Subject: Column lift with handling arm for our cleanroom stations

Hello,

We fit out assembly stations for vacuum equipment and need a floor-standing column lift with an arm and gripper. One person should take a 25 kg module from a trolley, turn it upside down and set it into a frame. Today two people do this by hand, and modules get dropped.

The module is 130 mm across the two flat sides we may hold and 140 mm long there. Its centre of mass lies within 20 mm of the middle. The middle of the module has to travel between 600 and 1,450 mm above the floor, at 50 mm/s. We work from 0.8 to 1.7 m straight ahead of the column, or up to 1.5 m straight out to either side of it.

Most sites forbid drilling the floor, and floors can be 10 mm per metre out of level. The arm must stay where it is left. People will push and lean on it with up to 250 N, also at the ends of its movement. If the power fails, the load must stay up. We need an emergency stop.

The stand may cover 1.05 m across by 1.2 m deep, be 2.15 m high and weigh 320 kg. It runs from a 230 V socket and may take 320 W. The rooms are ISO 14644-1 class 7, and everything is wiped with isopropyl alcohol.

We expect to order 20 a year and can pay about €15,000 each. A general machine shop will build them. There is no money for moulds or dies, and one fitter assembles each lift.

Could you send us a proposal?

Regards,
Station projects

## Design

**1. Loads that the brief sets**

The module weighs 245 N. I estimate 18 kg for the carriage, 16 and 14 kg for the two links, and 6 kg for wrist and gripper. That is 530 N, so the lift raises 775 N. At full reach the shoulder carries about 710 N m: 427 from the module and the rest from the arm. The elbow carries about 330 N m.

A 250 N push at 1.3, 0.6 and 0.2 m gives 325, 150 and 50 N m on the shoulder, elbow and wrist stops.

**2. One motor, and hands for the rest**

Five more powered axes would not fit €15,000. Only the lift needs power, because the arm's joints turn about vertical axes and carry no weight in their direction of motion. The operator swings the arm by two grips, each with a thumb rocker for up and down.

A single rigid arm would be cheaper still, but its wrist stays on one circle and can't cover 0.8 to 1.7 m. I use two links, 720 and 620 mm between axes. The pads sit 404 mm beyond the wrist, so the reach is 1,744 mm from the shoulder.

**3. Standing without anchors**

The worst case is the arm straight out sideways. Floor plate, column and carriage resist with 250 kg × 9.81 × 0.465 m = 1,140 N m, and the arm's overhang takes 125 off, the floor's slope about 20. The module tips with 245 × 1.279 m = 313 N m. A 250 N push outward and down on the raised gripper, 1.28 m beyond the plate's edge and 1.63 m up, adds 518.

A 20 mm steel plate, 930 × 1,036 mm, weighs 151 kg and leaves 995 against 831 N m. The same plate in aluminium leaves about 540, and the lift would fall over. Steel 30 mm thick would add 76 kg and break the mass limit. The plate has holes for anchors where a site allows them.

**4. Raising 775 N and never dropping it**

A toothed belt is cheaper, but if it breaks, carriage and module fall, so it needs a second belt or a catch. I take a 25 × 5 ball screw whose nut has a safety spring. It hangs from a double-row bearing in the head, so the loaded length is in tension and can't buckle.

- **Speed:** 3,000 rpm through 5:1 and a 5 mm lead gives 50 mm/s.
- **Force:** the 250 W motor gives 0.8 N m. With efficiencies of 0.75 and 0.9 that is about 3,400 N, far more than needed. The controller therefore limits it to 1,100 N. That leaves 570 N at the pads, and the stand tips at 780 N. In lowering, the weight adds to it: 1,630 N at the pads, while about 640 N tips the stand backward with the arm straight ahead. That leaves the motor 640 − 530 = 110 N, 3% of its force and too little for a current limit to tell from friction. So the nut must carry the carriage without being able to pull it down, and a switch must stop the motor when the two part; then only the 530 N of weight presses on the pads.
- **Holding:** the load puts 775 N × 0.005 m / 2π / 5 = 0.12 N m on the motor. Its spring-applied brake holds 1 N m.
- **Guiding:** four size 20 blocks stand 286 mm apart in height on two rails 320 mm apart. Each takes about (710 + 775 × 0.2) / 0.286 / 2 = 1.5 kN.
- **Ends of travel:** two switches at each end, then a buffer 6 mm further on.

**5. Joints that stay put on a sloping floor**

At 10 mm per metre the arm drifts with 7 N m at the shoulder and 3.3 at the elbow. A hand lever clamps a steel disc at each. At a friction of 0.1 on two faces, each needs about 420 N of stud pull, or 0.2 × 420 N × 10 mm / 74 mm = 11 N on the lever. The wrist drifts with only 1.1 N m, so a sprung acetal pad does without a lever: 630 N × 0.2 × 24 mm = 3 N m.

The shoulder shaft is 30 mm stainless 420 in two taper roller bearings, 160 mm apart at their middles. Each carries 710 / 0.16 = 4.4 kN. At the link's face the shaft sees 4.4 kN × 45 mm, or about 75 MPa. Hardened 12 mm pins stop shoulder, elbow and wrist.

**6. Solid links**

Welded tube would be lighter, but it needs bosses, machining after welding and sealed seams. Solid 6061 bar, 90 × 70 and 86 × 60 mm, needs only sawing and machining. Under the module the two links bend about 3 mm at the pads. Their weight is the price, and the operator has to swing it.

**7. Holding and turning the module**

An air gripper would need a hose through every joint, and exhaust in the room. A bought push-pull toggle clamp gives 2,000 N and stays shut past centre. A knock on its handle could still open it and drop the module, so I take one with a sprung locking pin. Once the clamp is shut, the operator lets the pin through the handle into the stop plate; until then its knob stands 9 mm off. The jaws turn it into 2,000 × 48 / 218 = 440 N on each pad. At a friction of 0.6 the rubber faces hold 528 N, twice the module's weight.

The clamp fixes only the distance between the jaws' tails, so both jaws could swing the same way under the weight. A crossed link makes them move alike.

The gripper rolls on a 25 mm spindle. A wave washer's friction, about 1 N m, can't hold the module's 245 × 0.02 = 4.9 N m, and the bushes' friction is too uncertain to rely on. So two disc springs press the hub onto an acetal washer on the wrist block: 1,400 N × 0.2 × 20 mm = 5.6 N m. The front bush's flange adds about 1 N m. An index pin 64 mm off the axis locks two positions half a turn apart.

**8. Clean surfaces and cables**

Bellows enclose the screw. Most aluminium is anodised. The steel parts that we make are stainless, except for the nickel-plated floor plate. A woven sleeve hangs in a loop inside the column and carries the cable to the carriage. From there a coiled cord runs along the first link and down the hollow elbow shaft, where folding only twists it. It continues in a covered duct to the grips.

**Making, at 20 a year**

- Floor plate: plasma-cut S235, drilled in a jig, nickel-plated.
- Bevelled strips: aluminium bar, milled and mitred.
- Masts: aluminium bar, milled to a channel. Rail seat and shoulder are milled in one set-up, so they are parallel.
- Side plates, web and lock discs: laser-cut and flat. The rear cover has one bend.
- Ears, links, wrist block, hub and jaws: milled 6061. Dowels carry side loads between ears and face plate, and between hub and frame plates.
- Shafts: turned stainless 420, ground for the bearings. The wrist's stop pin is of the same steel, hardened to 50 HRC.
- Bought: rails, screw, gearmotor, bearings, clamp, levers, switches and most electrics.

**Assembly and service**

1. Glue the bevelled strips to the floor plate's edges. Build gearmotor, masts, web and side plates on the foot plate, then bolt that to the floor plate.
2. Fit the lower switches, rails, blocks and side bars. Lower the screw with its nut and bracket through the lower bellows.
3. Fit the face plate with the ears. The bracket finds its place on the screw before its screws are tightened.
4. Close the head, then fit the upper switches, electrics and rear cover.
5. Hang the first link, then the second, and set the bearings with their locknuts.
6. Add wrist and gripper. Tighten the roll's locknut until the empty gripper slips at 6 to 7 N m. Set the clamp on a sample module and the current limit for raising against a test weight. Lower the pads onto a scale: the motor must stop, and the scale must stay under 640 N.

Four screws free the rear hatch, which reaches board, controller and gearmotor.

**Check against the brief**

The model below still lacks the free nut and the switch called for in section 4, and the wider-set bushes, floor mat, wider pin foot and second stop button called for in this list; they hold up its release.

- 25 kg: met by calculation. The rubber's friction after wiping is to be tested.
- Module size: met. The jaws are parallel at 130 mm, and there are 146 mm between the hooks.
- Height of the module's middle: met, 540 to 1,622 mm between switches.
- Reach: met, 1.9 m ahead and 1.74 m to each side. At 0.8 m the elbow is bent about 90° and the wrist turned about 100°.
- Speed: met, 50 mm/s nominal.
- Turning over: to be tested. The gripper turns right round, but under the module the two bushes add about 9.3 kN × 0.05 × 12.5 mm = 6 N m of friction to the 4.9 N m, and the roll brake adds 6.6. Turning then takes about 17.5 N m by hand. At the jaws' edge that is 155 N, so the bushes, now 17 mm apart, must move further apart.
- No anchors: met against tipping by a push, 995 against 831 N m. Missed against twisting: 250 N across the pads gives 250 N × 1.74 m = 435 N m, and at a friction of 0.3 the floor holds about 3,050 N × 0.3 × 0.38 m = 350. The plate needs a mat with more grip under it. Missed in lowering onto an obstacle until the nut is changed as in section 4; then 530 N press where 640 N tip the stand, to be tested. Still to be worked out are how the nut is guided and kept from turning, how far it may drop before the motor stands, and where the switch, its cable and the lower bellows go.
- Staying put: met by calculation at shoulder and elbow once their levers are tightened, at the wrist, and by the roll between its locked positions, where the brake holds 5.6 against 4.9 N m; the friction of locks and brake is to be tested.
- 250 N against the stops: to be tested. A push on the pads gives up to about twice the moments worked out above. On the wrist's 12 mm stop pin that makes about 700 MPa, so it is hardened like the others. Its foot then presses on the wrist block with about 270 MPa, and 6061 yields at 276, so the foot must be wider.
- Power failure: met; it cuts the current that holds the brake open, as the emergency stop does. But the stop's button, on the column's right side, is over 1 m from the grips when the arm points left; a second one must go within reach.
- Size: met, 1,030 mm across and 1,136 mm deep with the bevelled strips, 1,927 mm high.
- Mass: met, 286 to 296 kg, of which the bevelled strips are 4.1 m × 1.5 kg/m = 6 kg.
- 320 W: 1,100 N takes about 81 W at the motor shaft. Draw at the socket to be tested.
- Class 7: to be tested. The rails run open and the power supply has a fan; these are the weak spots. If they shed too much, the rails need covers and the fan a filter.
- Isopropyl alcohol: to be tested on the polyurethane bellows and coiled cord, the pads' rubber faces, and the glue of faces and strips; metal and acetal bear it.
- One fitter: not shown. The floor plate alone weighs 151 kg, so a hoist is needed; the hours are to be worked out.
- No moulds or dies: met, the parts we make are cut, milled, turned or bent. The shop must have a mill that takes the 1,798 mm masts.
- €15,000: not costed; quotes at 20 a year are needed first. Hand-moved joints, bar stock and the bought clamp serve it.

Other trade-offs: the plate's bare 20 mm edge would trip people, so bevelled strips 50 mm wide run all round it and still fit the 1.05 × 1.2 m; they are aluminium, as steel would weigh 18 kg. Another module width means resetting the clamp's nuts.

design.py (build123d, millimetres) builds the pieces and their assembly, and ends with product, the parts list, where each made piece names the folder of its shop programs. Part 1 of 4:

FILE: design.py
"""Fixed-base column lift: ball-screw carriage, hand-swung arm, wrist and toggle gripper."""

import math
from dataclasses import dataclass, replace
from functools import cache

from build123d import *


# ---------------------------------------------------------------- sizes
# x runs across the column, y into it from the rail seats, z up from the floor.

SHOULDER_ANGLE, ELBOW_ANGLE, SWIVEL_ANGLE, ROLL_ANGLE = -53.5, -92, 79.5, -22
SHOULDER_LEVER_ANGLE, ELBOW_LEVER_ANGLE = 12, 150
PAD_ROCK = (0, 10.5)

# Floor plate and foot
DEPTH = 300
FLOOR_W, FLOOR_L, FLOOR_T, FLOOR_R = 930, 1036, 20, 2
STRIP_W, STRIP_TOE = 50, 2  # the ramps round the floor plate
ANCHOR_D, ANCHOR_X, ANCHOR_Y, INNER_ANCHOR = 11, 260, (-716, -470, -3, 250), (110, -85)
FOOT_W, FOOT_T, FOOT_FRONT = 460, 20, -10
FOOT_BOLT_X, FOOT_BOLT_Y = 212, (28, 276)
FOOT_DOWEL_X, FOOT_DOWEL_Y = -220, (102, 184)
DECK = FLOOR_T + FOOT_T

# Column
MAST_H, MAST_D, MAST_W, MAST_WALL, MAST_OUT = 1798, 75, 40, 10, 177
MAST_TOP, MAST_CORNER = DECK + MAST_H, 6
RAIL_SHOULDER, RAIL_FREE = 3, 0.5  # the left rail lies against its shoulder, the right one is set parallel to it
SIDE_T, SIDE_TOP_D, SIDE_KNEE, SIDE_BELLY = 8, 102, 660, (254, 1240)
SIDE_OUT = MAST_OUT + SIDE_T
SIDE_SCREW_Y, SIDE_SCREW_Z = 48, (110, 490, 875, 1003, 1390, 1780)
WEB_T, WEB_TOP, WEB_SCREW_X, WEB_PITCH = 6, 1830, 147, 200
WINDOW_W, WINDOW_TOP, WINDOW_R = 196, 1742, 30
WINDOW_BOTTOM, NOTCH_W, NOTCH_H = 540, 112, 130  # the gearmotor comes out backward through the notch
WEB_BACK = MAST_D + WEB_T
GUARD_T, GUARD_LAP, GUARD_SCREW_X, GUARD_SCREW_Z, GUARD_PITCH, GUARD_CORNER = 3, 24, 112, 640, 305, (104, 1740)  # the pane's outline lies behind the web
WEB_GROMMETS = ((-59, 296), (122, 166))
POST, POST_H, POST_Y, POST_SCREW_Z = 20, 320, (135, 288), (98, 160, 204, 266, 330)
POST_X, POST_FACE_Z = MAST_OUT - POST / 2, (128, 298)
TIE_Y, TIE_Z = 197, 484
RAIL_X, RAIL_W, RAIL_H, RAIL_PITCH, RAIL_END, RAIL_HOLES = 160, 20, 17.5, 60, 40, 30  # HGR20 profile rail
BLOCK_W, BLOCK_L, BLOCK_H, BLOCK_GAP, BLOCK_HOLES = 44, 77.5, 30, 4.6, (32, 36)  # HGH20CA guide block

# Head
HEAD_T, HEAD_D, HEAD_R, FASCIA_T = 25, 84, 6, 3
HEAD_Z = MAST_TOP + HEAD_T
HEAD_TOP = HEAD_Z + HEAD_T
FASCIA_X, FASCIA_MID_X, FASCIA_PIN_X, SADDLE_X = 153, 38, 171, 17
CAP_D, CAP_H, CAP_RIM_D, CAP_RIM_T = 96, 39, 110, 4
CAP_WALL, RETAINER_D, RETAINER_T, RETAINER_PCD = 9, 68, 5, 54

# Lift drive
SCREW_Y = 37
HEAD_FRONT = SCREW_Y - HEAD_D / 2
SCREW_D, LEAD, JOURNAL, DRIVE_END, KEY = 25, 5, 17, 12, 4
NUT_D, NUT_L, NUT_FLANGE_D, NUT_FLANGE_T, NUT_PCD = 40, 51, 62, 10, 51  # DIN 69051 nut 25 x 5
SCREW_BEARING_D, THRUST_W, STEADY_W, SCREW_SHOULDER_D = 40, 17.5, 12, 34  # bearings 3203 and 6203
GEARBOX_H, GEARBOX_PILOT, MOTOR_D, MOTOR_X, MOTOR_END, BRAKE_END = 80, 40, 76, 16, 235, 275
COUPLING_D, COUPLING_L, COUPLING_Z = 38, 68, 130
HOUSING_W, HOUSING_H, HOUSING_T, SHELF_W, SHELF_T, HOUSING_SIDE_T = 120, 235, 19, 112, 20, 3
SHELF_Z = DECK + HOUSING_H
HOUSING_BACK = FOOT_FRONT + HOUSING_T
COLLAR_D, COLLAR_H, COLLAR_BORE, COLLAR_GROOVE, COLLAR_LIP, CUFF_T = 68, 14, 28, 64, 2.5, 1
TUBE_D, TUBE_WALL, BUFFER_H, COLLAR_SEAT = 35, 3, 20, (34.5, 8)  # end stops of the lift, inside the bellows
NIPPLE_ANGLE, NIPPLE_REACH = 22.5, 13
UPPER_BELLOWS, LOWER_BELLOWS = (60, 39, 85), (68, 46, 96)  # crest, root, folds
LIFT_DOWN, LIFT_UP = 150, 944
SWITCH_W, SWITCH_T, SWITCH_H, SWITCH_HOLES, PLUNGER_OFF, PLUNGER_OUT = 33, 17, 24, 25.4, 6.5, 25
OVERTRAVEL, PLUNGER_STROKE = 6, 12  # the carriage brakes within 4 mm of touching a plunger and meets its buffer at 6
TOP_SWITCH_X, LOW_SWITCH_X, SWITCH_PLATE_T = 101, (79, 112.5), 3
LOOP_X, LOOP_Y, LOOP_W, LOOP_T, LOOP_R, LOOP_TOP, LOOP_Z = -102, 54, 30, 14, 28, 1335, 415

# Carriage
CARRIAGE_Z, BLOCK_SPAN = 685, 286
BAR_IN, BAR_OUT, BAR_L, PLATE_T = 118, 188, 380, 19
BAR_FRONT = -BLOCK_H - PLATE_T
FACE_W, FACE_H, FACE_SCREW_X, FACE_PITCH = 280, 457, 129, 70
FACE_FRONT, FACE_BOTTOM = BAR_FRONT - PLATE_T, CARRIAGE_Z - BAR_L / 2
BRACKET_Z, BRACKET_H, BRACKET_W, BRACKET_FOOT, BRACKET_NOSE = 647, 60, 120, 20, 68
STRIKER_X, STRIKER_W, STRIKER_T, STRIKER_REACH = 90, 50, 20, (63, 119)
BOX_W, BOX_H, BOX_D, BOX_WALL, BOX_Z, BOX_GLAND = 88, 110, 36, 3, 675, (-241, 706)

# Shoulder
SHOULDER_Y, EAR_W, EAR_T, EAR_GAP = -165, 112, 48, 13
EAR_BOLT_X, EAR_DOWEL_X = (-40, 0, 40), (-20, 20)
LINK1_L, LINK1_W, LINK1_H, LINK1_Z, LINK1_NOSE, LINK1_R = 720, 90, 70, 812, 110, 25
LINK1_TOP = LINK1_Z + LINK1_H
LOWER_EAR_Z, UPPER_EAR_Z = LINK1_Z - EAR_GAP - EAR_T, LINK1_TOP + EAR_GAP
ROOT_FLAT, ROOT_FLAT_ANGLE, ROOT_SCREW_Z = 40, -118, 22
PIVOT, TAPER_D, TAPER_T, CONE_W, CUP_W, CUP_SHOULDER_D = 30, 62, 17.25, 16, 14, 55  # bearing 30206
CONE_SUNK, SPACER_D, SHAFT_FLAT, SHAFT_PLAY, SHAFT_SEAL_W = 8, 38, 13, 0.02, 7
GUK17, GUK25, GUK30 = (17, 1, 28, 8.7), (25, 1.5, 38, 10.5), (30, 1.5, 44, 10.7)  # GUK locknuts with a nylon ring: thread, pitch, outside, width
PAST_NUT = 2.5  # a shaft's thread stands out of the nylon ring
SHIELD_D, SHIELD_BORE = 70, 46
QUADRANT_R, QUADRANT_T, LOCK_R, SLOT_W, SHOULDER_SWING = 102, 6, 84, 15, 90
SHOULDER_PIN_ANGLE, SHOULDER_PIN_L, SHOULDER_PIN_SUNK = 15.5, 32, 20
PUCK_D, LOCK_WASHER_D, LOCK_WASHER_T, STUD_L = 32, 42, 5, 40
LEVER_HUB_D, LEVER_HUB_H, LEVER_L, LEVER_RISE = 20, 44, 74, 27

# Elbow and second link
DISC_D, DISC_T, DISC_SCREW_R, DISC_LIFT = 146, 5, 22, 7
SHOE_IN, SHOE_OUT, SHOE_W, SHOE_T, HEEL = 59, 108, 32, 12, 5
SHOE_STUD_R, SHOE_DOWEL_AT = 81, (96, 10)  # the stud stands near the disc, which gets six tenths of its pull
ELBOW_SUNK, ELBOW_HEAD_D, ELBOW_BORE = 2, 60, 10.5
STOP_R, STOP_PIN, STOP_PIN_L, STOP_SUNK, ELBOW_SWING = 43, 12, 24, 14, 150
LINK2_L, LINK2_W, LINK2_H, LINK_GAP = 620, 86, 60, 11
LINK2_TOP = LINK1_Z - LINK_GAP
LINK2_Z = LINK2_TOP - LINK2_H
NUT_POCKET_D, NUT_POCKET_H, DUCT_W, DUCT_H, PLUG_POCKET_D, DUCT_COVER_W = 56, 26, 20, 32, 44, 64
ARM_X, ARM_W, ARM_T, ARM_Z, ARM_SCREW = 124, 88, 20, 766, 30
GRIP_Y, GRIP_D, GRIP_X, GRIP_L, GRIP_FLAT = 126, 35, 62, 296, 14.5
GRIP_BORE, THUMB_SWITCH_D, THUMB_SWITCH_L, THUMB_SHAFT = 18, 24, 30, 10
ROCKER_T, ROCKER_REACH, ROCKER_TAIL, ROCKER_WAIST = 10, 42, 24, 10
CORD_Y, CLIP_X, COIL_D, COIL_PITCH, CORD_D = -10, (122, 402), 14, 10, 4

# Wrist
WRIST_Z, WRIST_W, WRIST_H, WRIST_FACE = 684, 88, 54, 76
NECK_D = 48
SPIGOT_D, SPIGOT_L, SPIGOT_PCD = 36, 30, 24
SWIVEL_D, SWIVEL_BEARING_D, SWIVEL_BEARING_W, SWIVEL_SUNK = 25, 52, 15, (4, 4)  # bearing 6205
SEAL_D, BUMPER_X, BUMPER_D, BUMPER_H = 66, 58, 15, 45
BUMPER_PIN_L, BUMPER_FOOT_D, BUMPER_SUNK = 55, 20, 13
DRUM_D, DRAG_PAD_D, DRAG_PAD_L, DRAG_SPRING_T = 48, 8.3, 7.5, 2.5  # 630 N on acetal drags with 3 N m
SPINDLE_D, SPINDLE_START, SPINDLE_END, SPINDLE_FLAT, SPINDLE_SCREW_X = 25, 33, 129.5, 11, (44, 64)
DROP, DROP_H, HANDLE_D, HANDLE_L, HANDLE_Z = 32, 52, 35, 216, -94
LIMITER_D, LIMITER_L, LIMITER_SUNK, LIMITER_HEAD, HANDLE_DOWEL_Y = 10, 20, 5, (12, 1.5), 9
INDEX_R, INDEX_EAR, INDEX_PIN, INDEX_STROKE = 64, (20, 30, 32), 6, 7

# Gripper
FRAME_W, HUB_X, HUB_L, HUB_H, FRAME_T, CROSS_X, CROSS_T, CROSS_H = 56, 85, 33, 70, 12, 174, 24, 132
ROLL_BUSH, HUB_RECESS = (28, 10, 35, 1.5), (51, 6)  # bush: outside, length, flange, flange thickness
THRUST_D = 52
LUG_L, LUG_W, LUG_H, LUG_LAND, LUG_RAMP = 22, 26, 33, 8, 30
HUB_DOWEL_X, HUB_SCREW_Y = 26, 20
FULCRUM_X, FULCRUM_Z, TAIL, JAW_OPEN = CROSS_X + CROSS_T / 2, 96, 48, 9
JAW_H, JAW_L, JAW_TIP, JAW_STEP, BLADE_H, BLADE_T, FORK, FORK_END = 34, 240, 21, (36, 54), 27, 20, 26, 18
JAW_PIN, JAW_BUSH_D, TRUNNION_D, TRUNNION_FLAT, TONGUE = 12, 21, 20, 8, 25
PAD_PIN_X, PAD_L, PAD_T, PAD_BACK, HOOK_H, HOOK_W, PAD_LUG, PAD_ROOT, PAD_SLOT = 218, 168, 12, 16, 31, 11, 8, 32, 9.2
FACING_L, FACING_T, GRIP_FORCE = 138, 3, 440  # the rubber face of the black pads
CRANK, SYNC_W, SYNC_T, SYNC_PIN, SYNC_BUSH, SYNC_SUNK = 24, 26, 5, 8, 10, 6
ROD_D, ROD_STEM, ROD_STUD, ROD_ADJUST, SPRING_STACK = 15, 8, (6, 10), 4, 23.9
STEM_L, STEM_SUNK = 80, 14
TOGGLE_NOSE, PLUNGER_D, PLUNGER_TOP, TOGGLE_B, TOGGLE_O = 14, 10, 22, -37, -79.5
TOGGLE_ARM, TOGGLE_LINK, TOGGLE_PIN, TOGGLE_CRANK, TOGGLE_STOP, OVER_CENTRE = 14, 44, 6, 56, 30, 4
CATCH_PIN, CATCH_BARREL, CATCH_STROKE = 5, 12, 9

# Electrics
COVER_T, PANEL_T, PANEL_W, PANEL_Z = 2, 5, 350, (112, 466)
HATCH_X, HATCH_TOP, HATCH_LAP, CLINCH_HOLE = (-62, 160), 480, 18, 5.4
LID_Z, PANEL_Y = TIE_Z + POST / 2, POST_Y[0] + POST / 2
PANEL_FACE = PANEL_Y + PANEL_T
SUPPLY, CONTROLLER, CONTACTOR = (-92, 335, 115, 215, 30), (35, 235, 100, 80, 35), (125, 250, 45, 70, 50)  # x, z, wide, high, deep
RESISTOR, TERMINAL, BOARD = (125, 380, 28, 72, 15), (-90, 165, 44, 50, 22), (35, 380, 100, 80, 1.6)
BOARD_HOLES, STANDOFF_H = (90, 70), 8
BOARD_PLUGS = {"J1": (-28, 31), "J8": (-13, 31), "J7": (8, 31), "J3": (30, 31), "J5": (-29, -31), "J4": (-10, -31), "J6": (11, -31), "J2": (30, -31)}
EARTH_AT, PANEL_GROMMET, CORD_INLET, ISOLATOR_AT, FUSE_AT = (-145, 200), (122, 166), (-130, 66), (-100, 210), (-100, 120)
COVER_EARTH, FOOT_EARTH = (-140, 170), (-85, 215)
HARNESS_X, HARNESS_Z, HARNESS_D = -130, (700, 975, 1250, 1550), 9
LID_GROMMETS, LOOP_GROMMET, ESTOP_AT = ((-125, 168), (125, 232)), (LOOP_X - 10, 1430), (200, 800)
GROMMET_HOLE, GROMMET_BORE, PLUG_AT = 16, 11, (-900, 60)

EDGE, LEAD_IN, CABLE_WAY = 1, 0.5, 9
PIN_PRESS, PIN_PLAY, RING_PRESS = 0.02, 0.03, 0.03  # reamed holes for dowels to 8; larger dowels, outer rings and bushes take the tighter fit

ALUMINIUM, SHEET, ACETAL, MILD_STEEL = "aluminium 6061-T6", "aluminium 5052-H32", "acetal (POM)", "mild steel S235"
STAINLESS, STAINLESS_SHEET, SHAFT_STEEL, BRONZE = "stainless steel 303", "stainless steel 304", "stainless steel 420", "phosphor bronze"
CLEAR_SHEET, RUBBER = "PET", "rubber NBR"

# ISO 262 coarse pitches, ISO 273 clearance holes, counterbores for cap screws
PITCH = {3: 0.5, 4: 0.7, 5: 0.8, 6: 1, 8: 1.25, 10: 1.5}
CORE = {3: 2.5, 4: 3.3, 5: 4.2, 6: 5, 8: 6.8, 10: 8.5}
CLEAR = {3: 3.4, 4: 4.5, 5: 5.5, 6: 6.6, 8: 9, 10: 11}
CLEAR_COARSE = {5: 5.8}
COUNTERBORE = {3: 6.5, 4: 8, 5: 9.5, 6: 11, 8: 14, 10: 18}
CAP, BUTTON, SUNK, GRUB = "ISO4762", "ISO7380", "ISO10642", "ISO4026"

UP, DOWN, RIGHT, LEFT, BACK, FRONT = (0, 0, 1), (0, 0, -1), (1, 0, 0), (-1, 0, 0), (0, 1, 0), (0, -1, 0)
BOTH = (-1, 1)
CUT = Mode.SUBTRACT


def sin(degrees):
    return math.sin(math.radians(degrees))


def cos(degrees):
    return math.cos(math.radians(degrees))


def at(x=0, y=0, z=0, way=UP):
    """A place whose z axis points the given way."""
    return Location(Plane((x, y, z), x_dir=(0, 1, 0) if way in (RIGHT, LEFT) else (1, 0, 0), z_dir=way))


def ring(pcd, angles, z, way=UP):
    return [at(pcd / 2 * cos(a), pcd / 2 * sin(a), z, way) for a in angles]


def on(frame, places):
    return [frame * place for place in places]


# ---------------------------------------------------------------- where the pieces stand
HOME, FLIP = Location(), Rot(0, 180, 0)
SCREW_AXIS = at(0, SCREW_Y)
SHOULDER = at(0, SHOULDER_Y)
ARM1 = SHOULDER * Rot(0, 0, SHOULDER_ANGLE)
ELBOW = ARM1 * at(LINK1_L)
ARM2 = ELBOW * Rot(0, 0, ELBOW_ANGLE)
SWIVEL = ARM2 * at(LINK2_L, 0, WRIST_Z)
WRIST = SWIVEL * Rot(0, 0, SWIVEL_ANGLE)
GRIPPER = WRIST * Rot(ROLL_ANGLE, 0, 0)

CROSS_STRIPS = [at(0, DEPTH - FLOOR_L), at(0, DEPTH) * Rot(0, 0, 180)]
SIDE_STRIPS = [at(s * FLOOR_W / 2, DEPTH - FLOOR_L / 2) * Rot(0, 0, 90 * s) for s in BOTH]
FOOT_AT, WEB_AT, GUARD_AT = at(0, 0, FLOOR_T), at(0, MAST_D, DECK), at(0, WEB_BACK, 0)
MAST_AT = {s: at(s * MAST_OUT, 0, DECK) for s in BOTH}
POSTS = [at(s * POST_X, y, DECK) * Rot(0, 0, 90 + 90 * s) for s in BOTH for y in POST_Y]
TIE_AT, COVER_AT, PANEL_AT = at(0, TIE_Y, TIE_Z), at(0, DEPTH, DECK), at(0, PANEL_Y, 0)
RAILS = [at(s * RAIL_X, 0, DECK) for s in BOTH]
BLOCKS = [at(s * RAIL_X, 0, CARRIAGE_Z + k * BLOCK_SPAN / 2) * Rot(0, 90 - 90 * k, 0) for s in BOTH for k in BOTH]
HEAD_AT, FASCIA_AT, CAP_AT = at(0, SCREW_Y, HEAD_Z), at(0, HEAD_FRONT, HEAD_Z), at(0, SCREW_Y, HEAD_TOP)
HEAD_BLOCKS = [at(MAST_OUT, 0, MAST_TOP + HEAD_T / 2), at(-MAST_OUT, 0, MAST_TOP + HEAD_T / 2) * FLIP]
MOTOR_AT, HOUSING_AT, SHELF_AT = at(0, SCREW_Y, DECK), at(0, FOOT_FRONT, DECK), at(0, SCREW_Y, SHELF_Z)
HOUSING_MID = (HOUSING_BACK + MAST_D) / 2
HOUSING_SIDES = [at(s * SHELF_W / 2, HOUSING_MID, DECK) * Rot(0, 0, 90 - 90 * s) for s in BOTH]
NUT_AT = at(0, SCREW_Y, BRACKET_Z, DOWN)  # the carriage stands on the nut's flange
NIPPLE_AT = NUT_AT * Rot(0, 0, NIPPLE_ANGLE) * at(NUT_FLANGE_D / 2, 0, NUT_FLANGE_T / 2, RIGHT)
LOWER_BELLOWS_Z, UPPER_BELLOWS_Z = (SHELF_Z, BRACKET_Z - NUT_FLANGE_T), (BRACKET_Z + BRACKET_H, HEAD_Z)
COLLARS = [at(0, SCREW_Y, z, way) for ends in (LOWER_BELLOWS_Z, UPPER_BELLOWS_Z) for z, way in zip(ends, (UP, DOWN))]
SEAT_Z = COLLAR_H - COLLAR_SEAT[1]
STOP_TUBES, BUFFERS = ([COLLARS[k] * at(z=SEAT_Z) for k in pair] for pair in ((0, 3), (1, 2)))
TUBE_L = HEAD_Z - UPPER_BELLOWS_Z[0] - LIFT_UP - 2 * SEAT_Z - BUFFER_H
TOP_SWITCH_Z = CARRIAGE_Z + BAR_L / 2 + LIFT_UP - OVERTRAVEL + PLUNGER_OUT
LOW_SWITCH_Z = FACE_BOTTOM - LIFT_DOWN + OVERTRAVEL - PLUNGER_OUT
TOP_SWITCH_Y, LOW_SWITCH_Y = HEAD_FRONT + SWITCH_T / 2, MAST_D - SWITCH_PLATE_T - SWITCH_T / 2
SWITCHES = [*(at(s * TOP_SWITCH_X, TOP_SWITCH_Y, TOP_SWITCH_Z, DOWN) * Rot(0, 0, 90 - 90 * s) for s in BOTH),
            *(at(x, LOW_SWITCH_Y, LOW_SWITCH_Z) for x in LOW_SWITCH_X)]
SWITCH_PLATE_AT = at(sum(LOW_SWITCH_X) / 2, MAST_D, LOW_SWITCH_Z - SWITCH_H / 2)
LOOP_AT = at(LOOP_X + LOOP_R, LOOP_Y, LOOP_Z)

FACE_AT, BRACKET_AT = at(0, BAR_FRONT, FACE_BOTTOM), at(0, SCREW_Y, BRACKET_Z)
BARS = [at(RAIL_X, -BLOCK_H, CARRIAGE_Z), at(-RAIL_X, -BLOCK_H, CARRIAGE_Z) * FLIP]
TOP_STRIKERS = [at(s * STRIKER_X, BAR_FRONT, CARRIAGE_Z + (BAR_L - STRIKER_T) / 2) for s in BOTH]
LOW_STRIKER = at(STRIKER_X, BAR_FRONT, FACE_BOTTOM + STRIKER_T / 2)
BOX_AT = at(-BAR_OUT - BOX_W / 2, BAR_FRONT, BOX_Z)
UPPER_EAR_AT, LOWER_EAR_AT = SHOULDER * at(z=UPPER_EAR_Z), SHOULDER * at(z=LOWER_EAR_Z + EAR_T) * FLIP
QUADRANT_AT = SHOULDER * at(z=UPPER_EAR_Z - QUADRANT_T)
SHOULDER_BEARINGS = on(UPPER_EAR_AT, [at(z=EAR_T - CONE_SUNK)]) + on(LOWER_EAR_AT, [at(z=EAR_T - CONE_SUNK)])
SHOULDER_SPACER_L = EAR_GAP + EAR_T - CONE_SUNK - CONE_W
SHOULDER_SHAFT_Z = (LOWER_EAR_Z + CONE_SUNK, UPPER_EAR_Z + EAR_T - CONE_SUNK)
LINK1_AT, ROOT = ARM1 * at(z=LINK1_Z), ARM1 * Rot(0, 0, ROOT_FLAT_ANGLE)
LOCK_SEAT = UPPER_EAR_Z + LOCK_WASHER_T
DISC_Z = LINK1_TOP + DISC_LIFT
SHOE_SEAT = DISC_Z + DISC_T + SHOE_T
LEVERS = [ARM1 * at(LOCK_R, 0, LOCK_SEAT) * Rot(0, 0, SHOULDER_LEVER_ANGLE), ELBOW * at(SHOE_STUD_R, 0, SHOE_SEAT) * Rot(0, 0, ELBOW_LEVER_ANGLE)]
ELBOW_BEARINGS = on(ELBOW, [at(z=LINK1_TOP - ELBOW_SUNK), at(z=LINK1_Z + ELBOW_SUNK, way=DOWN)])
LOWER_SHOE_AT, UPPER_SHOE_AT = ELBOW * at(z=LINK1_TOP), ELBOW * at(z=DISC_Z + DISC_T)
DISC_AT, LINK2_AT = ARM2 * at(z=DISC_Z), ARM2 * at(z=LINK2_Z)
ELBOW_NUT_Z = LINK2_Z + NUT_POCKET_H
ARMS = [ARM2 * at(ARM_X, 0, ARM_Z) * Rot(90 - 90 * s, 0, 0) * at(y=LINK2_W / 2) for s in BOTH]
GRIPS = [ARM2 * at(GRIP_X, s * GRIP_Y, ARM_Z, RIGHT) * Rot(0, 0, 90 - 90 * s) for s in BOTH]
ROCKERS = on(GRIPS[0], [at(z=GRIP_L + 1)]) + on(GRIPS[1], [at(z=GRIP_L + 1)])
HANDLE_PLUG_AT = ARM2 * at(ARM_X, 0, LINK2_Z + DUCT_H)
CLIPS = on(ARM1, [at(x, CORD_Y, LINK1_TOP) for x in CLIP_X])

SWIVEL_BEARING_Z = (WRIST_H / 2 - SWIVEL_SUNK[0] - SWIVEL_BEARING_W, SWIVEL_SUNK[1] - WRIST_H / 2)
SWIVEL_BEARINGS = on(SWIVEL, [at(z=z) for z in SWIVEL_BEARING_Z])
NECK_TOP, DRUM_L = LINK2_Z - WRIST_Z, SWIVEL_BEARING_Z[0] - SWIVEL_BEARING_Z[1] - SWIVEL_BEARING_W
DRAG_AT = WRIST * at(0, DRUM_D / 2, SWIVEL_BEARING_Z[0] - DRUM_L / 2, BACK)
ALONG_ROLL = at(way=RIGHT)
SPINDLE_AT, DROP_AT = WRIST * ALONG_ROLL, WRIST * at(WRIST_FACE - DROP / 2, 0, -WRIST_H / 2)
HANDLE_AT = WRIST * at(WRIST_FACE - HANDLE_L, 0, HANDLE_Z, RIGHT)
INDEX_EAR_AT, INDEX_AT = WRIST * at(WRIST_FACE, WRIST_W / 2), WRIST * at(WRIST_FACE, INDEX_R, 0, RIGHT)
HUB_AT, CROSS_AT = GRIPPER * at(HUB_X), GRIPPER * at(FULCRUM_X)
RECESS_X = HUB_X + HUB_L - HUB_RECESS[1]
ROLL_BUSHES = on(GRIPPER, [at(HUB_X, way=LEFT), at(RECESS_X, way=RIGHT)])
ROLL_SHIM_T, ROLL_SPRING_D, ROLL_SPRING_T = 0.5, 50, 3.3
ROLL_SPRING_X = RECESS_X + ROLL_BUSH[3] + ROLL_SHIM_T
ROLL_SHIMS = [SPINDLE_AT * at(z=x) for x in (ROLL_SPRING_X - ROLL_SHIM_T, ROLL_SPRING_X + ROLL_SPRING_T)]
ROLL_NUT_X = ROLL_SPRING_X + ROLL_SPRING_T + ROLL_SHIM_T
HALVES = [GRIPPER, GRIPPER * Rot(180, 0, 0)]
FRAME_PLATES = [half * at(HUB_X, 0, HUB_H / 2) for half in HALVES]
LUGS = [plate * at(z=FRAME_T) for plate in FRAME_PLATES]
JAWS = [half * at(FULCRUM_X, 0, FULCRUM_Z) * Rot(0, -JAW_OPEN, 0) for half in HALVES]
PADS = [jaw * at(PAD_PIN_X) * Rot(0, -rock, 0) for jaw, rock in zip(JAWS, PAD_ROCK)]
TAIL_X, TAIL_Z = FULCRUM_X - TAIL * cos(JAW_OPEN), FULCRUM_Z - TAIL * sin(JAW_OPEN)
TOGGLE = GRIPPER * at(TAIL_X, 0, -TAIL_Z)
SPRING_SEAT, ROD_WASHER_T, THIN_NUT = 2 * TAIL_Z - TRUNNION_FLAT - SPRING_STACK, 1.6, 4
ROD_NUTS = [TOGGLE * at(z=SPRING_SEAT - ROD_WASHER_T - k * THIN_NUT) for k in (2, 1)]  # they set the jaws' gap to the work
ROD_SHOULDER = SPRING_SEAT - ROD_WASHER_T - 2 * THIN_NUT - ROD_ADJUST
SYNC_L = 2 * math.hypot(CRANK * cos(JAW_OPEN), FULCRUM_Z)
SYNC_AT = GRIPPER * at(FULCRUM_X, FRAME_W / 2 + 0.5, CRANK * sin(JAW_OPEN)) * Rot(0, math.degrees(math.atan2(CRANK * cos(JAW_OPEN), FULCRUM_Z)), 0)
SYNC_PINS = [JAWS[0] * at(CRANK, FRAME_W / 2, 0, BACK), JAWS[1] * at(-CRANK, -FRAME_W / 2, 0, FRONT)]
TOGGLE_SPAN = TOGGLE_B - TOGGLE_O
TOGGLE_OPEN = math.degrees(math.acos((TOGGLE_ARM**2 + TOGGLE_SPAN**2 - TOGGLE_LINK**2) / (2 * TOGGLE_ARM * TOGGLE_SPAN)))
TOGGLE_HANDLE_AT = TOGGLE * at(z=TOGGLE_B) * Rot(0, TOGGLE_OPEN - TOGGLE_CRANK, 0)
CATCH_AT = TOGGLE_HANDLE_AT * at(0, 0, -TOGGLE_STOP, BACK)
TOGGLE_LINK_AT = TOGGLE * at(z=TOGGLE_O) * Rot(0, -math.degrees(math.asin(TOGGLE_ARM * sin(TOGGLE_OPEN) / TOGGLE_LINK)), 0)


def on_panel(unit, x=0, z=0, out=0):
    """A place on a unit that is screwed to the back of the electrics panel."""
    return at(unit[0] + x, PANEL_FACE + out, unit[1] + z, BACK)


BOARD_AT = on_panel(BOARD, out=STANDOFF_H)
ESTOP = at(SIDE_OUT, *ESTOP_AT, RIGHT)


# ---------------------------------------------------------------- fastenings
@dataclass
class Screws:
    """A set of like screws. Each place is under a head; grip is the length from there to the tapped piece."""
    name: str
    head: str
    d: int
    length: float
    grip: float
    places: list
    sunk: float = 0

    def some(self, start, stop):
        return replace(self, places=self.places[start:stop])


def sideways(s):
    return RIGHT if s > 0 else LEFT


MAST_ENDS = [(s * (MAST_OUT - MAST_CORNER), y) for s in BOTH for y in (MAST_CORNER, MAST_D - MAST_CORNER)]
UNDER_FOOT = FLOOR_T + 10
FOOT_BOLTS = Screws("Foot bolt", BUTTON, 10, 40, FOOT_T + 2, [at(s * FOOT_BOLT_X, y, DECK + 2) for s in BOTH for y in FOOT_BOLT_Y])
FOOT_DOWELS = [at(FOOT_DOWEL_X, y, FLOOR_T) for y in FOOT_DOWEL_Y]
MAST_FEET = Screws("Mast foot screw", CAP, 6, 25, 10, [at(x, y, UNDER_FOOT, DOWN) for x, y in MAST_ENDS], 10)
MAST_DOWELS, HEAD_DOWELS = ([at(s * (MAST_OUT - MAST_WALL / 2), SCREW_Y, z, way) for s in BOTH] for z, way in ((DECK, DOWN), (MAST_TOP, UP)))
POST_FEET = Screws("Post foot screw", CAP, 8, 25, 10, [at(s * POST_X, y, UNDER_FOOT, DOWN) for s in BOTH for y in POST_Y], 10)
MOTOR_SCREWS = Screws("Gearmotor screw", CAP, 6, 90, GEARBOX_H, [at(x, y, DECK + GEARBOX_H) for x in (-24, 42) for y in (19, 62)])
HOUSING_FEET = Screws("Housing foot screw", CAP, 6, 20, 10, [at(s * 45, FOOT_FRONT + HOUSING_T / 2, UNDER_FOOT, DOWN) for s in BOTH], 10)
SIDE_SCREWS = Screws("Side screw", BUTTON, 5, 16, MAST_WALL, [at(s * (MAST_OUT - MAST_WALL), SIDE_SCREW_Y, z, sideways(-s)) for s in BOTH for z in SIDE_SCREW_Z])
POST_SCREWS = Screws("Post screw", SUNK, 5, 20, SIDE_T, [at(s * SIDE_OUT, y, z, sideways(s)) for s in BOTH for y in POST_Y for z in POST_SCREW_Z])
TIE_SCREWS = Screws("Tie screw", SUNK, 5, 20, SIDE_T, [at(s * SIDE_OUT, TIE_Y, TIE_Z, sideways(s)) for s in BOTH])
WEB_SCREWS = Screws("Web screw", BUTTON, 5, 16, WEB_T, [at(s * WEB_SCREW_X, WEB_BACK, k * WEB_PITCH, BACK) for s in BOTH for k in range(1, 10)])
GUARD_WASHER_T = 0.8
GUARD_SCREWS = Screws("Guard screw", BUTTON, 4, 10, GUARD_T + GUARD_WASHER_T, [at(s * x, WEB_BACK + GUARD_T + GUARD_WASHER_T, z, BACK) for s in BOTH
                                                                             for x, z in (GUARD_CORNER, *((GUARD_SCREW_X, GUARD_SCREW_Z + k * GUARD_PITCH) for k in range(4)))])
RAIL_SCREWS = Screws("Rail screw", CAP, 5, 16, 9, [rail * at(0, -9, RAIL_END + k * RAIL_PITCH, FRONT) for rail in RAILS for k in range(RAIL_HOLES)], RAIL_H - 9)
SHELF_MID = SHELF_Z - SHELF_T / 2
SHELF_REAR = Screws("Shelf rear screw", BUTTON, 5, 16, WEB_T, [at(s * 32, WEB_BACK, SHELF_MID, BACK) for s in BOTH])
SHELF_FRONT = Screws("Shelf front screw", SUNK, 5, 30, HOUSING_T, [at(s * 32, FOOT_FRONT, SHELF_MID, FRONT) for s in BOTH])
HOUSING_SCREWS = Screws("Housing screw", BUTTON, 4, 10, HOUSING_SIDE_T, [side * at(HOUSING_SIDE_T, k * 22, SHELF_MID - DECK, RIGHT) for side in HOUSING_SIDES for k in BOTH])
COUPLING_SCREWS = Screws("Coupling screw, thread lock", GRUB, 5, 12, 0, [at(-DRIVE_END / 2 - 12, SCREW_Y, COUPLING_Z + z, LEFT) for z in (14, COUPLING_L - 14)])
COLLAR_SCREWS = Screws("Collar screw", CAP, 4, 16, 9, [place for k in (0, 2, 3) for place in on(COLLARS[k], ring(NUT_PCD, (0, 180), 9))], COLLAR_H - 9)
NUT_COLLAR_SCREWS = Screws("Nut collar screw", CAP, 4, 25, 9 + NUT_FLANGE_T, on(COLLARS[1], ring(NUT_PCD, (0, 180), 9)), COLLAR_H - 9)
NUT_HOLES = (45, 135, 225, 315)
NUT_SCREWS = Screws("Ball nut screw", CAP, 6, 20, NUT_FLANGE_T, on(NUT_AT, ring(NUT_PCD, NUT_HOLES, NUT_FLANGE_T)))
HEAD_SCREWS = Screws("Head screw", CAP, 5, 55, 2 * HEAD_T - 6, [at(x, y, HEAD_TOP - 6) for x, y in MAST_ENDS], 6)
RETAINER_SCREWS = Screws("Retainer screw", BUTTON, 5, 16, RETAINER_T, on(CAP_AT, ring(RETAINER_PCD, NUT_HOLES, RETAINER_T)))
CAP_SCREWS = Screws("Cap screw", CAP, 4, 35, HEAD_T, on(HEAD_AT, ring(CAP_D - CAP_WALL, (0, 180), 0, DOWN)))
FASCIA_FACE, FASCIA_ROWS = HEAD_FRONT - FASCIA_T, (HEAD_Z + HEAD_T / 2, HEAD_Z - HEAD_T / 2)
FASCIA_SCREWS = Screws("Fascia screw", BUTTON, 8, 16, FASCIA_T, [at(s * x, FASCIA_FACE, z, FRONT) for x, z in ((FASCIA_X, FASCIA_ROWS[1]), (FASCIA_X, FASCIA_ROWS[0]), (FASCIA_MID_X, FASCIA_ROWS[0])) for s in BOTH])
SWITCH_SCREW_Z = 9
TOP_SWITCH_SCREWS = Screws("Upper switch screw", BUTTON, 3, 25, FASCIA_T + SWITCH_T, [at(s * TOP_SWITCH_X + k * SWITCH_HOLES / 2, FASCIA_FACE, TOP_SWITCH_Z + SWITCH_SCREW_Z, FRONT) for s in BOTH for k in BOTH])
SADDLE_AT = at(0, HEAD_FRONT, TOP_SWITCH_Z + SWITCH_SCREW_Z)
SADDLE_SCREWS = Screws("Saddle screw", BUTTON, 3, 8, FASCIA_T, on(SADDLE_AT, [at(s * SADDLE_X, -FASCIA_T, 0, FRONT) for s in BOTH]))
LOW_SWITCH_SCREWS = Screws("Lower switch screw", BUTTON, 3, 25, SWITCH_T + SWITCH_PLATE_T,
                           [at(x + k * SWITCH_HOLES / 2, LOW_SWITCH_Y - SWITCH_T / 2, LOW_SWITCH_Z - SWITCH_SCREW_Z, FRONT) for x in LOW_SWITCH_X for k in BOTH])
LOOP_END = 24
LOOP_TOP_SCREWS = Screws("Upper clip screw", BUTTON, 4, 10, WEB_T, [at(LOOP_X - 3, WEB_BACK, LOOP_TOP - z, BACK) for z in (6, LOOP_END - 6)])
LOOP_LOW_TOP, LOOP_FOOT = BRACKET_Z + (BRACKET_H + LOOP_END) / 2, 3
LOOP_LOW_SCREWS = Screws("Lower clip screw", BUTTON, 4, 10, LOOP_FOOT, [at(-BRACKET_NOSE / 2 - LOOP_FOOT, y, LOOP_LOW_TOP - LOOP_END / 2, LEFT) for y in (SCREW_Y - 22, SCREW_Y - 8)])

BLOCK_SCREWS = Screws("Block screw", CAP, 5, 16, 11, [block * at(i * BLOCK_HOLES[0] / 2, -BLOCK_H - 11, k * BLOCK_HOLES[1] / 2, FRONT) for block in BLOCKS for i in BOTH for k in BOTH], PLATE_T - 11)
FACE_SCREWS = Screws("Face screw", CAP, 6, 25, 12, [at(s * FACE_SCREW_X, BAR_FRONT - 12, CARRIAGE_Z + (k - 2.5) * FACE_PITCH, FRONT) for s in BOTH for k in range(6)], PLATE_T - 12)
BRACKET_SCREWS = Screws("Bracket screw", CAP, 6, 30, BRACKET_FOOT, [at(s * 51, BAR_FRONT + BRACKET_FOOT, BRACKET_Z + z, BACK) for s in BOTH for z in (10, BRACKET_H - 10)])
STRIKER_SCREWS = Screws("Striker screw", CAP, 6, 50, 40, [striker * at(s * 14, 40, 0, BACK) for striker in (*TOP_STRIKERS, LOW_STRIKER) for s in BOTH], STRIKER_REACH[1] - 40)
EAR_MIDS = (UPPER_EAR_Z + EAR_T / 2, LOWER_EAR_Z + EAR_T / 2)
EAR_BOLTS = Screws("Ear bolt", CAP, 10, 40, PLATE_T, [at(x, BAR_FRONT, z, BACK) for z in EAR_MIDS for x in EAR_BOLT_X])
EAR_DOWELS = [at(x, FACE_FRONT, z, BACK) for z in EAR_MIDS for x in EAR_DOWEL_X]
BAR_MID = -BLOCK_H - PLATE_T / 2
BOX_SCREWS = Screws("Box screw", CAP, 4, 35, 28, [at(28 - BAR_OUT, BAR_MID, CARRIAGE_Z + k * 22, RIGHT) for k in BOTH], BAR_OUT - BAR_IN - 28)
BOX_LID_SCREWS = Screws("Box lid screw", SUNK, 3, 10, BOX_WALL, on(BOX_AT, [at(i * (BOX_W / 2 - 6), BOX_D, k * (BOX_H / 2 - 6), BACK) for i in BOTH for k in BOTH]))
QUADRANT_SCREWS = Screws("Quadrant screw", SUNK, 8, 20, QUADRANT_T, on(QUADRANT_AT, [at(x, y, 0, DOWN) for x, y in ((-42, 45), (42, 45), (0, -43))]))
ROOT_SCREWS = Screws("Root screw, thread lock", CAP, 8, 20, 1, on(ROOT, [at(SHAFT_FLAT + 20, 0, LINK1_Z + LINK1_H / 2 + k * ROOT_SCREW_Z, RIGHT) for k in BOTH]))
LEVER_STUDS = Screws("Lock lever", CAP, 10, STUD_L, LOCK_SEAT - LINK1_TOP, LEVERS)
SHOULDER_PINS = on(ARM1, ring(2 * LOCK_R, (-SHOULDER_PIN_ANGLE, SHOULDER_PIN_ANGLE), LINK1_TOP))
SHOE_DOWELS = [ELBOW * at(SHOE_DOWEL_AT[0], s * SHOE_DOWEL_AT[1], LINK1_TOP) for s in BOTH]
CLIP_FOOT, CLIP_REACH = 1.5, 8
CLIP_SCREWS = Screws("Clip screw", BUTTON, 4, 10, CLIP_FOOT, [clip * at(0, COIL_D / 2 + CLIP_REACH, CLIP_FOOT) for clip in CLIPS])
DISC_SCREWS = Screws("Disc screw", BUTTON, 6, 12, DISC_T, on(DISC_AT, ring(2 * DISC_SCREW_R, (92, 272), DISC_T)))
DISC_DOWELS = on(DISC_AT, ring(2 * DISC_SCREW_R, (2, 182), 0))  # they take the lock's torque
ELBOW_SCREWS = Screws("Elbow set screw, thread lock", GRUB, 8, 25, 0, on(ARM2, [at(-SHAFT_FLAT - 25, 0, LINK2_TOP - z, LEFT) for z in (9, 23)]))
STOP_ANGLE = ELBOW_SWING + 2 * math.degrees(math.asin(STOP_PIN / 2 / STOP_R))
STOP_DOWELS = [ARM2 * at(STOP_R, 0, LINK2_TOP), *on(ELBOW, ring(2 * STOP_R, (STOP_ANGLE, -STOP_ANGLE), LINK1_Z, DOWN))]
DUCT_SCREWS = Screws("Duct screw", BUTTON, 4, 10, COVER_T, on(LINK2_AT, [at(x, s * 21, -COVER_T, DOWN) for x in (42, ARM_X - 42) for s in BOTH]))
PLUG_SCREWS = Screws("Plug screw", BUTTON, 3, 10, 3, on(HANDLE_PLUG_AT, [at(13, 0, -3, DOWN)]))
ARM_SCREWS = Screws("Handle screw", CAP, 6, 110, GRIP_Y + 11.5 - LINK2_W / 2, [grip * at(11.5, 0, ARM_X - GRIP_X + k * ARM_SCREW, RIGHT) for grip in GRIPS for k in BOTH], 6)
THUMB_SCREWS = Screws("Thumb switch screw", GRUB, 3, 5, 0, [grip * at(-THUMB_SWITCH_D / 2 - 5, 0, GRIP_L - THUMB_SWITCH_L / 2, LEFT) for grip in GRIPS])
ROCKER_RIM = THUMB_SHAFT / 2 + 12
ROCKER_SCREWS = Screws("Rocker screw", BUTTON, 3, 12, 0, [rocker * Rot(0, 0, a) * at(ROCKER_RIM, 0, 4, RIGHT) for rocker in ROCKERS for a in (90, 180, 270)])
ROCKER_CENTRES = Screws("Rocker centre screw", BUTTON, 3, 6, 2, [rocker * at(z=ROCKER_T) for rocker in ROCKERS])
SPIGOT_SCREWS = Screws("Neck screw", SUNK, 5, 40, LINK2_H - SPIGOT_L, on(SWIVEL, ring(SPIGOT_PCD, (0, 90, 180, 270), LINK2_TOP - WRIST_Z)))
SPINDLE_SCREWS = Screws("Spindle screw, thread lock", CAP, 8, 25, 1, on(WRIST, [at(x, -SPINDLE_FLAT - 25, 0, FRONT) for x in SPINDLE_SCREW_X]))
BUMPER_AT = WRIST * at(BUMPER_X, 0, WRIST_H / 2)
DRAG_SCREWS = Screws("Drag screw, thread lock", GRUB, 10, 10, 0, [DRAG_AT * at(z=DRAG_PAD_L + DRAG_SPRING_T + 10)])
HANDLE_SCREWS = Screws("Wrist handle screw", CAP, 6, 80, DROP_H + LIMITER_L, on(DROP_AT, [at(k * 8, 0, -DROP_H - LIMITER_L, DOWN) for k in BOTH]), 14)
HANDLE_DOWELS = [DROP_AT * at(0, s * HANDLE_DOWEL_Y, 0, DOWN) for s in BOTH]  # they take the hand's torque in shear
INDEX_SCREWS = Screws("Index ear screw", CAP, 5, 35, 24, on(INDEX_EAR_AT, [at(-INDEX_EAR[0] / 2, 24, k * 10.5, BACK) for k in BOTH]), INDEX_EAR[1] - 24)
HUB_SCREWS = Screws("Hub screw", SUNK, 5, 25, FRAME_T, [plate * at(HUB_L / 2 - 3, s * HUB_SCREW_Y, FRAME_T) for plate in FRAME_PLATES for s in BOTH])
HUB_DOWELS = [plate * at(HUB_DOWEL_X, s * HUB_SCREW_Y) for plate in FRAME_PLATES for s in BOTH]  # they take the load's moment in shear
LUG_SCREWS = Screws("Lug screw", CAP, 4, 12, 6, [plate * at(LUG_L / 2, s * 8, FRAME_T - 6, DOWN) for plate in FRAME_PLATES for s in BOTH], FRAME_T - 6)
LINK_PINS = Screws("Link pin", CAP, 6, SYNC_SUNK + 11, SYNC_SUNK, SYNC_PINS)
CROSS_SCREWS = Screws("Cross bar screw", CAP, 5, 30, 18, [plate * at(CROSS_X - HUB_X + 18, s * 20, FRAME_T / 2, RIGHT) for plate in FRAME_PLATES for s in BOTH], CROSS_T - 18)

# Electrics
PANEL_SCREWS = Screws("Panel screw", BUTTON, 5, 12, PANEL_T, [at(s * POST_X, PANEL_FACE, z, BACK) for s in BOTH for z in POST_FACE_Z])
COVER_SCREWS = Screws("Cover screw", BUTTON, 5, 12, COVER_T, [at(s * POST_X, DEPTH, z, BACK) for s in BOTH for z in POST_FACE_Z])
LID_SCREWS = Screws("Lid screw", BUTTON, 5, 12, COVER_T, [at(s * 70, TIE_Y, LID_Z + COVER_T) for s in BOTH])
SUPPLY_SCREWS = Screws("Supply screw", BUTTON, 4, 8, PANEL_T, [at(SUPPLY[0] + i * 25, PANEL_Y, SUPPLY[1] + k * 75, FRONT) for i in BOTH for k in BOTH])
UNIT_SCREWS = Screws("Unit screw", BUTTON, 4, 8, 3, [on_panel(unit, 0, k * (unit[3] / 2 - 5), 3) for unit in (CONTROLLER, CONTACTOR, RESISTOR, TERMINAL) for k in BOTH])
STANDOFFS = [on_panel(BOARD, i * BOARD_HOLES[0] / 2, k * BOARD_HOLES[1] / 2) for i in BOTH for k in BOTH]
BOARD_SCREWS = Screws("Board screw", BUTTON, 3, 6, BOARD[4], [place * at(z=STANDOFF_H + BOARD[4]) for place in STANDOFFS])
EARTH_LUGS = [on_panel(EARTH_AT), at(*FOOT_EARTH, DECK), at(COVER_EARTH[0], DEPTH - COVER_T, COVER_EARTH[1], FRONT)]
EARTH_SCREWS = Screws("Earth screw", BUTTON, 4, 6, 1, [lug * at(z=1) for lug in EARTH_LUGS[:2]])
EARTH_STUDS = Screws("Cover earth screw", BUTTON, 4, 8, COVER_T + 1, [EARTH_LUGS[2] * at(z=-COVER_T, way=DOWN)])
HATCH_SCREWS = Screws("Hatch screw", BUTTON, 4, 6, COVER_T, [at(x - s * HATCH_LAP / 2, DEPTH + COVER_T, z, BACK) for x, s in zip(HATCH_X, BOTH) for z in (90, 430)])
HARNESS_CLIPS = [at(HARNESS_X, WEB_BACK, z, BACK) * Rot(0, 0, 90) for z in HARNESS_Z]
HARNESS_SCREWS = Screws("Harness screw", BUTTON, 4, 6, CLIP_FOOT, [clip * at(0, HARNESS_D / 2 + CLIP_REACH, CLIP_FOOT) for clip in HARNESS_CLIPS])
ESTOP_SCREWS = Screws("Stop button screw", BUTTON, 4, 16, SIDE_T, on(ESTOP, [at(k * 24, k * 24, -SIDE_T, DOWN) for k in BOTH]))


# ---------------------------------------------------------------- features
def block(x0, x1, y0, y1, z0, z1, mode=Mode.ADD):
    with Locations(((x0 + x1) / 2, (y0 + y1) / 2, (z0 + z1) / 2)):
        Box(abs(x1 - x0), abs(y1 - y0), abs(z1 - z0), mode=mode)


def rod(d, low, high, *places, mode=Mode.ADD):
    """A cylinder from low to high along z, or along the z axis of each place."""
    with Locations(*on_each(places, at(z=(low + high) / 2))):
        Cylinder(d / 2, abs(high - low), mode=mode)


def on_each(places, offset):
    return [place * offset for place in places or [HOME]]


def bore(d, low, high, *places):
    rod(d, low, high, *places, mode=CUT)


def turned(*outline):
    """A solid of revolution about z from points (radius, z)."""
    with BuildPart() as part:
        with BuildSketch(Plane.XZ):
            Polygon(*outline, align=None)
        revolve(axis=Axis.Z)
    return part.part


def cut(tool, places, origin=HOME):
    with Locations(*on(origin.inverse(), places)):
        add(tool, mode=CUT)


def drill_point(d, depth):
    return [(d / 2, -depth), (0, -depth - 0.3 * d)]


def clear(screws, origin=HOME, series=CLEAR):
    """Clearance holes, with their countersinks or counterbores, in the piece that stands at origin."""
    r = series[screws.d] / 2
    if screws.head == SUNK:
        head = [(0, 0), (1.12 * screws.d, 0), (r, r - 1.12 * screws.d)]
    elif screws.sunk:
        head = [(0, screws.sunk + 1), (COUNTERBORE[screws.d] / 2, screws.sunk + 1), (COUNTERBORE[screws.d] / 2, 0), (r, 0)]
    else:
        head = [(0, 0), (r, 0)]
    cut(turned(*head, (r, -screws.grip), (0, -screws.grip)), screws.places, origin)


def tap(screws, origin=HOME, through=None, above=0):
    """Tapped holes: blind, 1.5 pitches past the tip and drilled 3 more, or through a wall of the given thickness."""
    r, top = screws.d / 2, above - screws.grip
    if through:
        bottom = [(r, -screws.grip - through), (0, -screws.grip - through)]
    else:
        depth = math.ceil(2 * (screws.length + 1.5 * PITCH[screws.d])) / 2
        bottom = [(r, -depth), (CORE[screws.d] / 2, -depth), *drill_point(CORE[screws.d], depth + 3 * PITCH[screws.d])]
    cut(turned((0, top), (r, top), *bottom), screws.places, origin)


def dowel_holes(d, depth, places, origin=HOME, past=1.5):
    """Blind reamed holes that grip a dowel, sunk from each place along its -z; the drill goes past the reamer."""
    r = (d - (PIN_PRESS if d <= 8 else RING_PRESS)) / 2
    cut(turned((0, 0), (r + 0.3, 0), (r, -0.3), (r, -depth), (d / 2 - 0.1, -depth), *drill_point(d - 0.2, depth + past)), places, origin)

def hole_and_slot(d, depth, first, second):
    """The room for two dowels, from each place along its z: the second has a slot that points to the first."""
    bore(d + PIN_PLAY, 0, depth, first)
    with BuildSketch(Plane(second.position, x_dir=first.position - second.position, z_dir=Plane(second).z_dir)) as slot:
        SlotOverall(d + 2, d + PIN_PLAY)
    extrude(slot.sketch, depth, mode=CUT)


def head_recess(screws, origin):
    """Drilled room for the heads of cap screws whose tips bear on a shaft."""
    cut(turned((0, 10), (COUNTERBORE[screws.d] / 2, 10), *drill_point(COUNTERBORE[screws.d], screws.grip)), screws.places, origin)


def seat(d, depth, place=HOME, size=LEAD_IN):
    """A flat-bottomed seat with a lead-in, sunk from a place along its -z."""
    cut(turned((0, 0), (d / 2 + size, 0), (d / 2, -size), (d / 2, -depth), (0, -depth)), [place])


def lead_in(part, d, *heights, size=LEAD_IN):
    """Chamfers the round edges of that diameter at those heights on the z axis."""
    rims = part.edges().filter_by(GeomType.CIRCLE).filter_by(lambda e: abs(e.radius - d / 2) < 1e-4)
    chamfer([e for e in rims if any((e.arc_center - Vector(0, 0, z)).length < 1e-4 for z in heights)], size)


def break_edges(part, size=EDGE):
    """Chamfers the outlines of the top and bottom faces."""
    faces = part.faces().sort_by(Axis.Z)
    chamfer(faces[0].outer_wire().edges() + faces[-1].outer_wire().edges(), size)


def sleeve(inside, outside, length, size=0.3):
    with BuildPart() as part:
        rod(outside, 0, length)
        bore(inside, 0, length)
        lead_in(part, outside, 0, length, size=size)
        lead_in(part, inside, 0, length, size=size)
    return part.part


def facing_back(y):
    """A sketch plane at y with x to the right and z up; it extrudes toward the back with a negative amount."""
    return Plane.XZ.offset(-y)


# ---------------------------------------------------------------- column
def make_floor_plate():
    with BuildPart() as part:
        with BuildSketch(), Locations((0, DEPTH - FLOOR_L / 2)):
            RectangleRounded(FLOOR_W, FLOOR_L, FLOOR_R)
        extrude(amount=FLOOR_T)
        bore(ANCHOR_D, 0, FLOOR_T, *(at(s * x, y) for s in BOTH for x, y in [*((ANCHOR_X, y) for y in ANCHOR_Y), INNER_ANCHOR]))
        tap(FOOT_BOLTS, through=FLOOR_T)
        bore(8 - PIN_PRESS, -FLOOR_T, 0, *FOOT_DOWELS)
    return part.part


def floor_strip(length):
    """A ramp along x with mitred ends; y = 0 lies against the floor plate and -y points outward."""
    end, past = length / 2 - 0.2, STRIP_W + 5
    with BuildPart() as part:
        with BuildSketch(Plane.YZ):
            Polygon((0, 0), (0, FLOOR_T), (-STRIP_W, STRIP_TOE), (-STRIP_W, 0), align=None)
        extrude(amount=length / 2 + past, both=True)
        with BuildSketch():
            Polygon((5 - end, 5), (-end - past, -past), (end + past, -past), (end - 5, 5), align=None)
        extrude(amount=2 * FLOOR_T, both=True, mode=Mode.INTERSECT)
    return part.part


def make_cross_strip():
    return floor_strip(FLOOR_W)


def make_side_strip():
    return floor_strip(FLOOR_L)


def make_foot_plate():
    with BuildPart() as part:
        with BuildSketch(), Locations((0, (DEPTH + FOOT_FRONT) / 2)):
            RectangleRounded(FOOT_W, DEPTH - FOOT_FRONT, 3)
        extrude(amount=FOOT_T)
        seat(GEARBOX_PILOT, 4, at(0, SCREW_Y, FOOT_T))
        for screws in (FOOT_BOLTS, MAST_FEET, POST_FEET, HOUSING_FEET):
            clear(screws, FOOT_AT)
        tap(MOTOR_SCREWS, FOOT_AT)
        tap(EARTH_SCREWS.some(1, 2), FOOT_AT)
        hole_and_slot(8, FOOT_T, *on(FOOT_AT.inverse(), FOOT_DOWELS))
        bore(5 + PIN_PLAY, 0, FOOT_T, *on(FOOT_AT.inverse(), MAST_DOWELS))
    return part.part


def mast(side):
    origin = MAST_AT[side]
    with BuildPart() as part:
        block(0, -side * MAST_W, -RAIL_SHOULDER, MAST_D, 0, MAST_H)
        block(side * (RAIL_X + RAIL_W / 2 - MAST_OUT) + RAIL_FREE * (side > 0), -side * MAST_W, -RAIL_SHOULDER, 0, 0, MAST_H, CUT)  # the milled rail seat
        block(-side * MAST_WALL, -side * MAST_W, MAST_WALL, MAST_D - MAST_WALL, 0, MAST_H, CUT)
        tap(RAIL_SCREWS, origin, through=MAST_WALL)
        tap(WEB_SCREWS, origin, through=MAST_WALL)
        clear(SIDE_SCREWS, origin, CLEAR_COARSE)
        tap(MAST_FEET, origin)
        tap(HEAD_SCREWS, origin)
        dowel_holes(5, 11, MAST_DOWELS + HEAD_DOWELS, origin, past=0.5)
    return part.part


def make_left_mast():
    return mast(-1)


def make_right_mast():
    return mast(1)


def side_plate(side):
    origin = MAST_AT[side]
    with BuildPart() as part:
        with BuildSketch(Plane.YZ):
            with BuildLine():
                Polyline((SIDE_TOP_D, MAST_H), (0, MAST_H), (0, 0), (DEPTH, 0), (DEPTH, SIDE_KNEE - DECK))
                ThreePointArc((DEPTH, SIDE_KNEE - DECK), (SIDE_BELLY[0], SIDE_BELLY[1] - DECK), (SIDE_TOP_D, MAST_H))
            make_face()
        extrude(amount=SIDE_T, dir=(side, 0, 0))
        tap(SIDE_SCREWS, origin, through=SIDE_T)
        clear(POST_SCREWS, origin)
        clear(TIE_SCREWS, origin)
        if side > 0:
            clear(ESTOP_SCREWS, origin)
            bore(12, -SIDE_T, 0, origin.inverse() * ESTOP)  # M12 x 1.5 for a gland
    return part.part


def make_left_side_plate():
    return side_plate(-1)


def make_right_side_plate():
    return side_plate(1)


def make_web():
    with BuildPart() as part:
        with BuildSketch(Plane.XZ):
            Rectangle(2 * MAST_OUT - 1, WEB_TOP - DECK, align=(Align.CENTER, Align.MIN))
            with Locations((0, (WINDOW_TOP + WINDOW_BOTTOM) / 2 - DECK)):
                RectangleRounded(WINDOW_W, WINDOW_TOP - WINDOW_BOTTOM, WINDOW_R, mode=CUT)
            RectangleRounded(NOTCH_W, 2 * NOTCH_H, 6, mode=CUT)
            with Locations(*((x, z - DECK) for x, z in (*WEB_GROMMETS, LOOP_GROMMET))):
                Circle(GROMMET_HOLE / 2, mode=CUT)
        extrude(amount=-WEB_T)
        for screws in (WEB_SCREWS, SHELF_REAR, LOOP_TOP_SCREWS):
            clear(screws, WEB_AT)
        for screws in (LOW_SWITCH_SCREWS, HARNESS_SCREWS, GUARD_SCREWS):
            tap(screws, WEB_AT, through=WEB_T)
    return part.part


def make_window_guard():
    """A clear pane behind the web's window keeps hands from the carriage; its holes leave room for it to grow with heat."""
    with BuildPart() as part:
        with BuildSketch(Plane.XZ):
            with Locations((0, (WINDOW_TOP + WINDOW_BOTTOM) / 2)):
                RectangleRounded(WINDOW_W + 2 * GUARD_LAP, WINDOW_TOP - WINDOW_BOTTOM + 2 * GUARD_LAP, 10)
            with Locations((LOOP_GROMMET[0] - GUARD_LAP / 2, LOOP_GROMMET[1])):
                SlotCenterToCenter(GUARD_LAP, GROMMET_HOLE + 4, mode=CUT)
        extrude(amount=-GUARD_T)
        bore(CLEAR[5], -GUARD_SCREWS.grip, 0, *on(GUARD_AT.inverse(), GUARD_SCREWS.places))
        bore(10.5, 0, GUARD_T, *on(GUARD_AT.inverse(), LOOP_TOP_SCREWS.places))
    return part.part
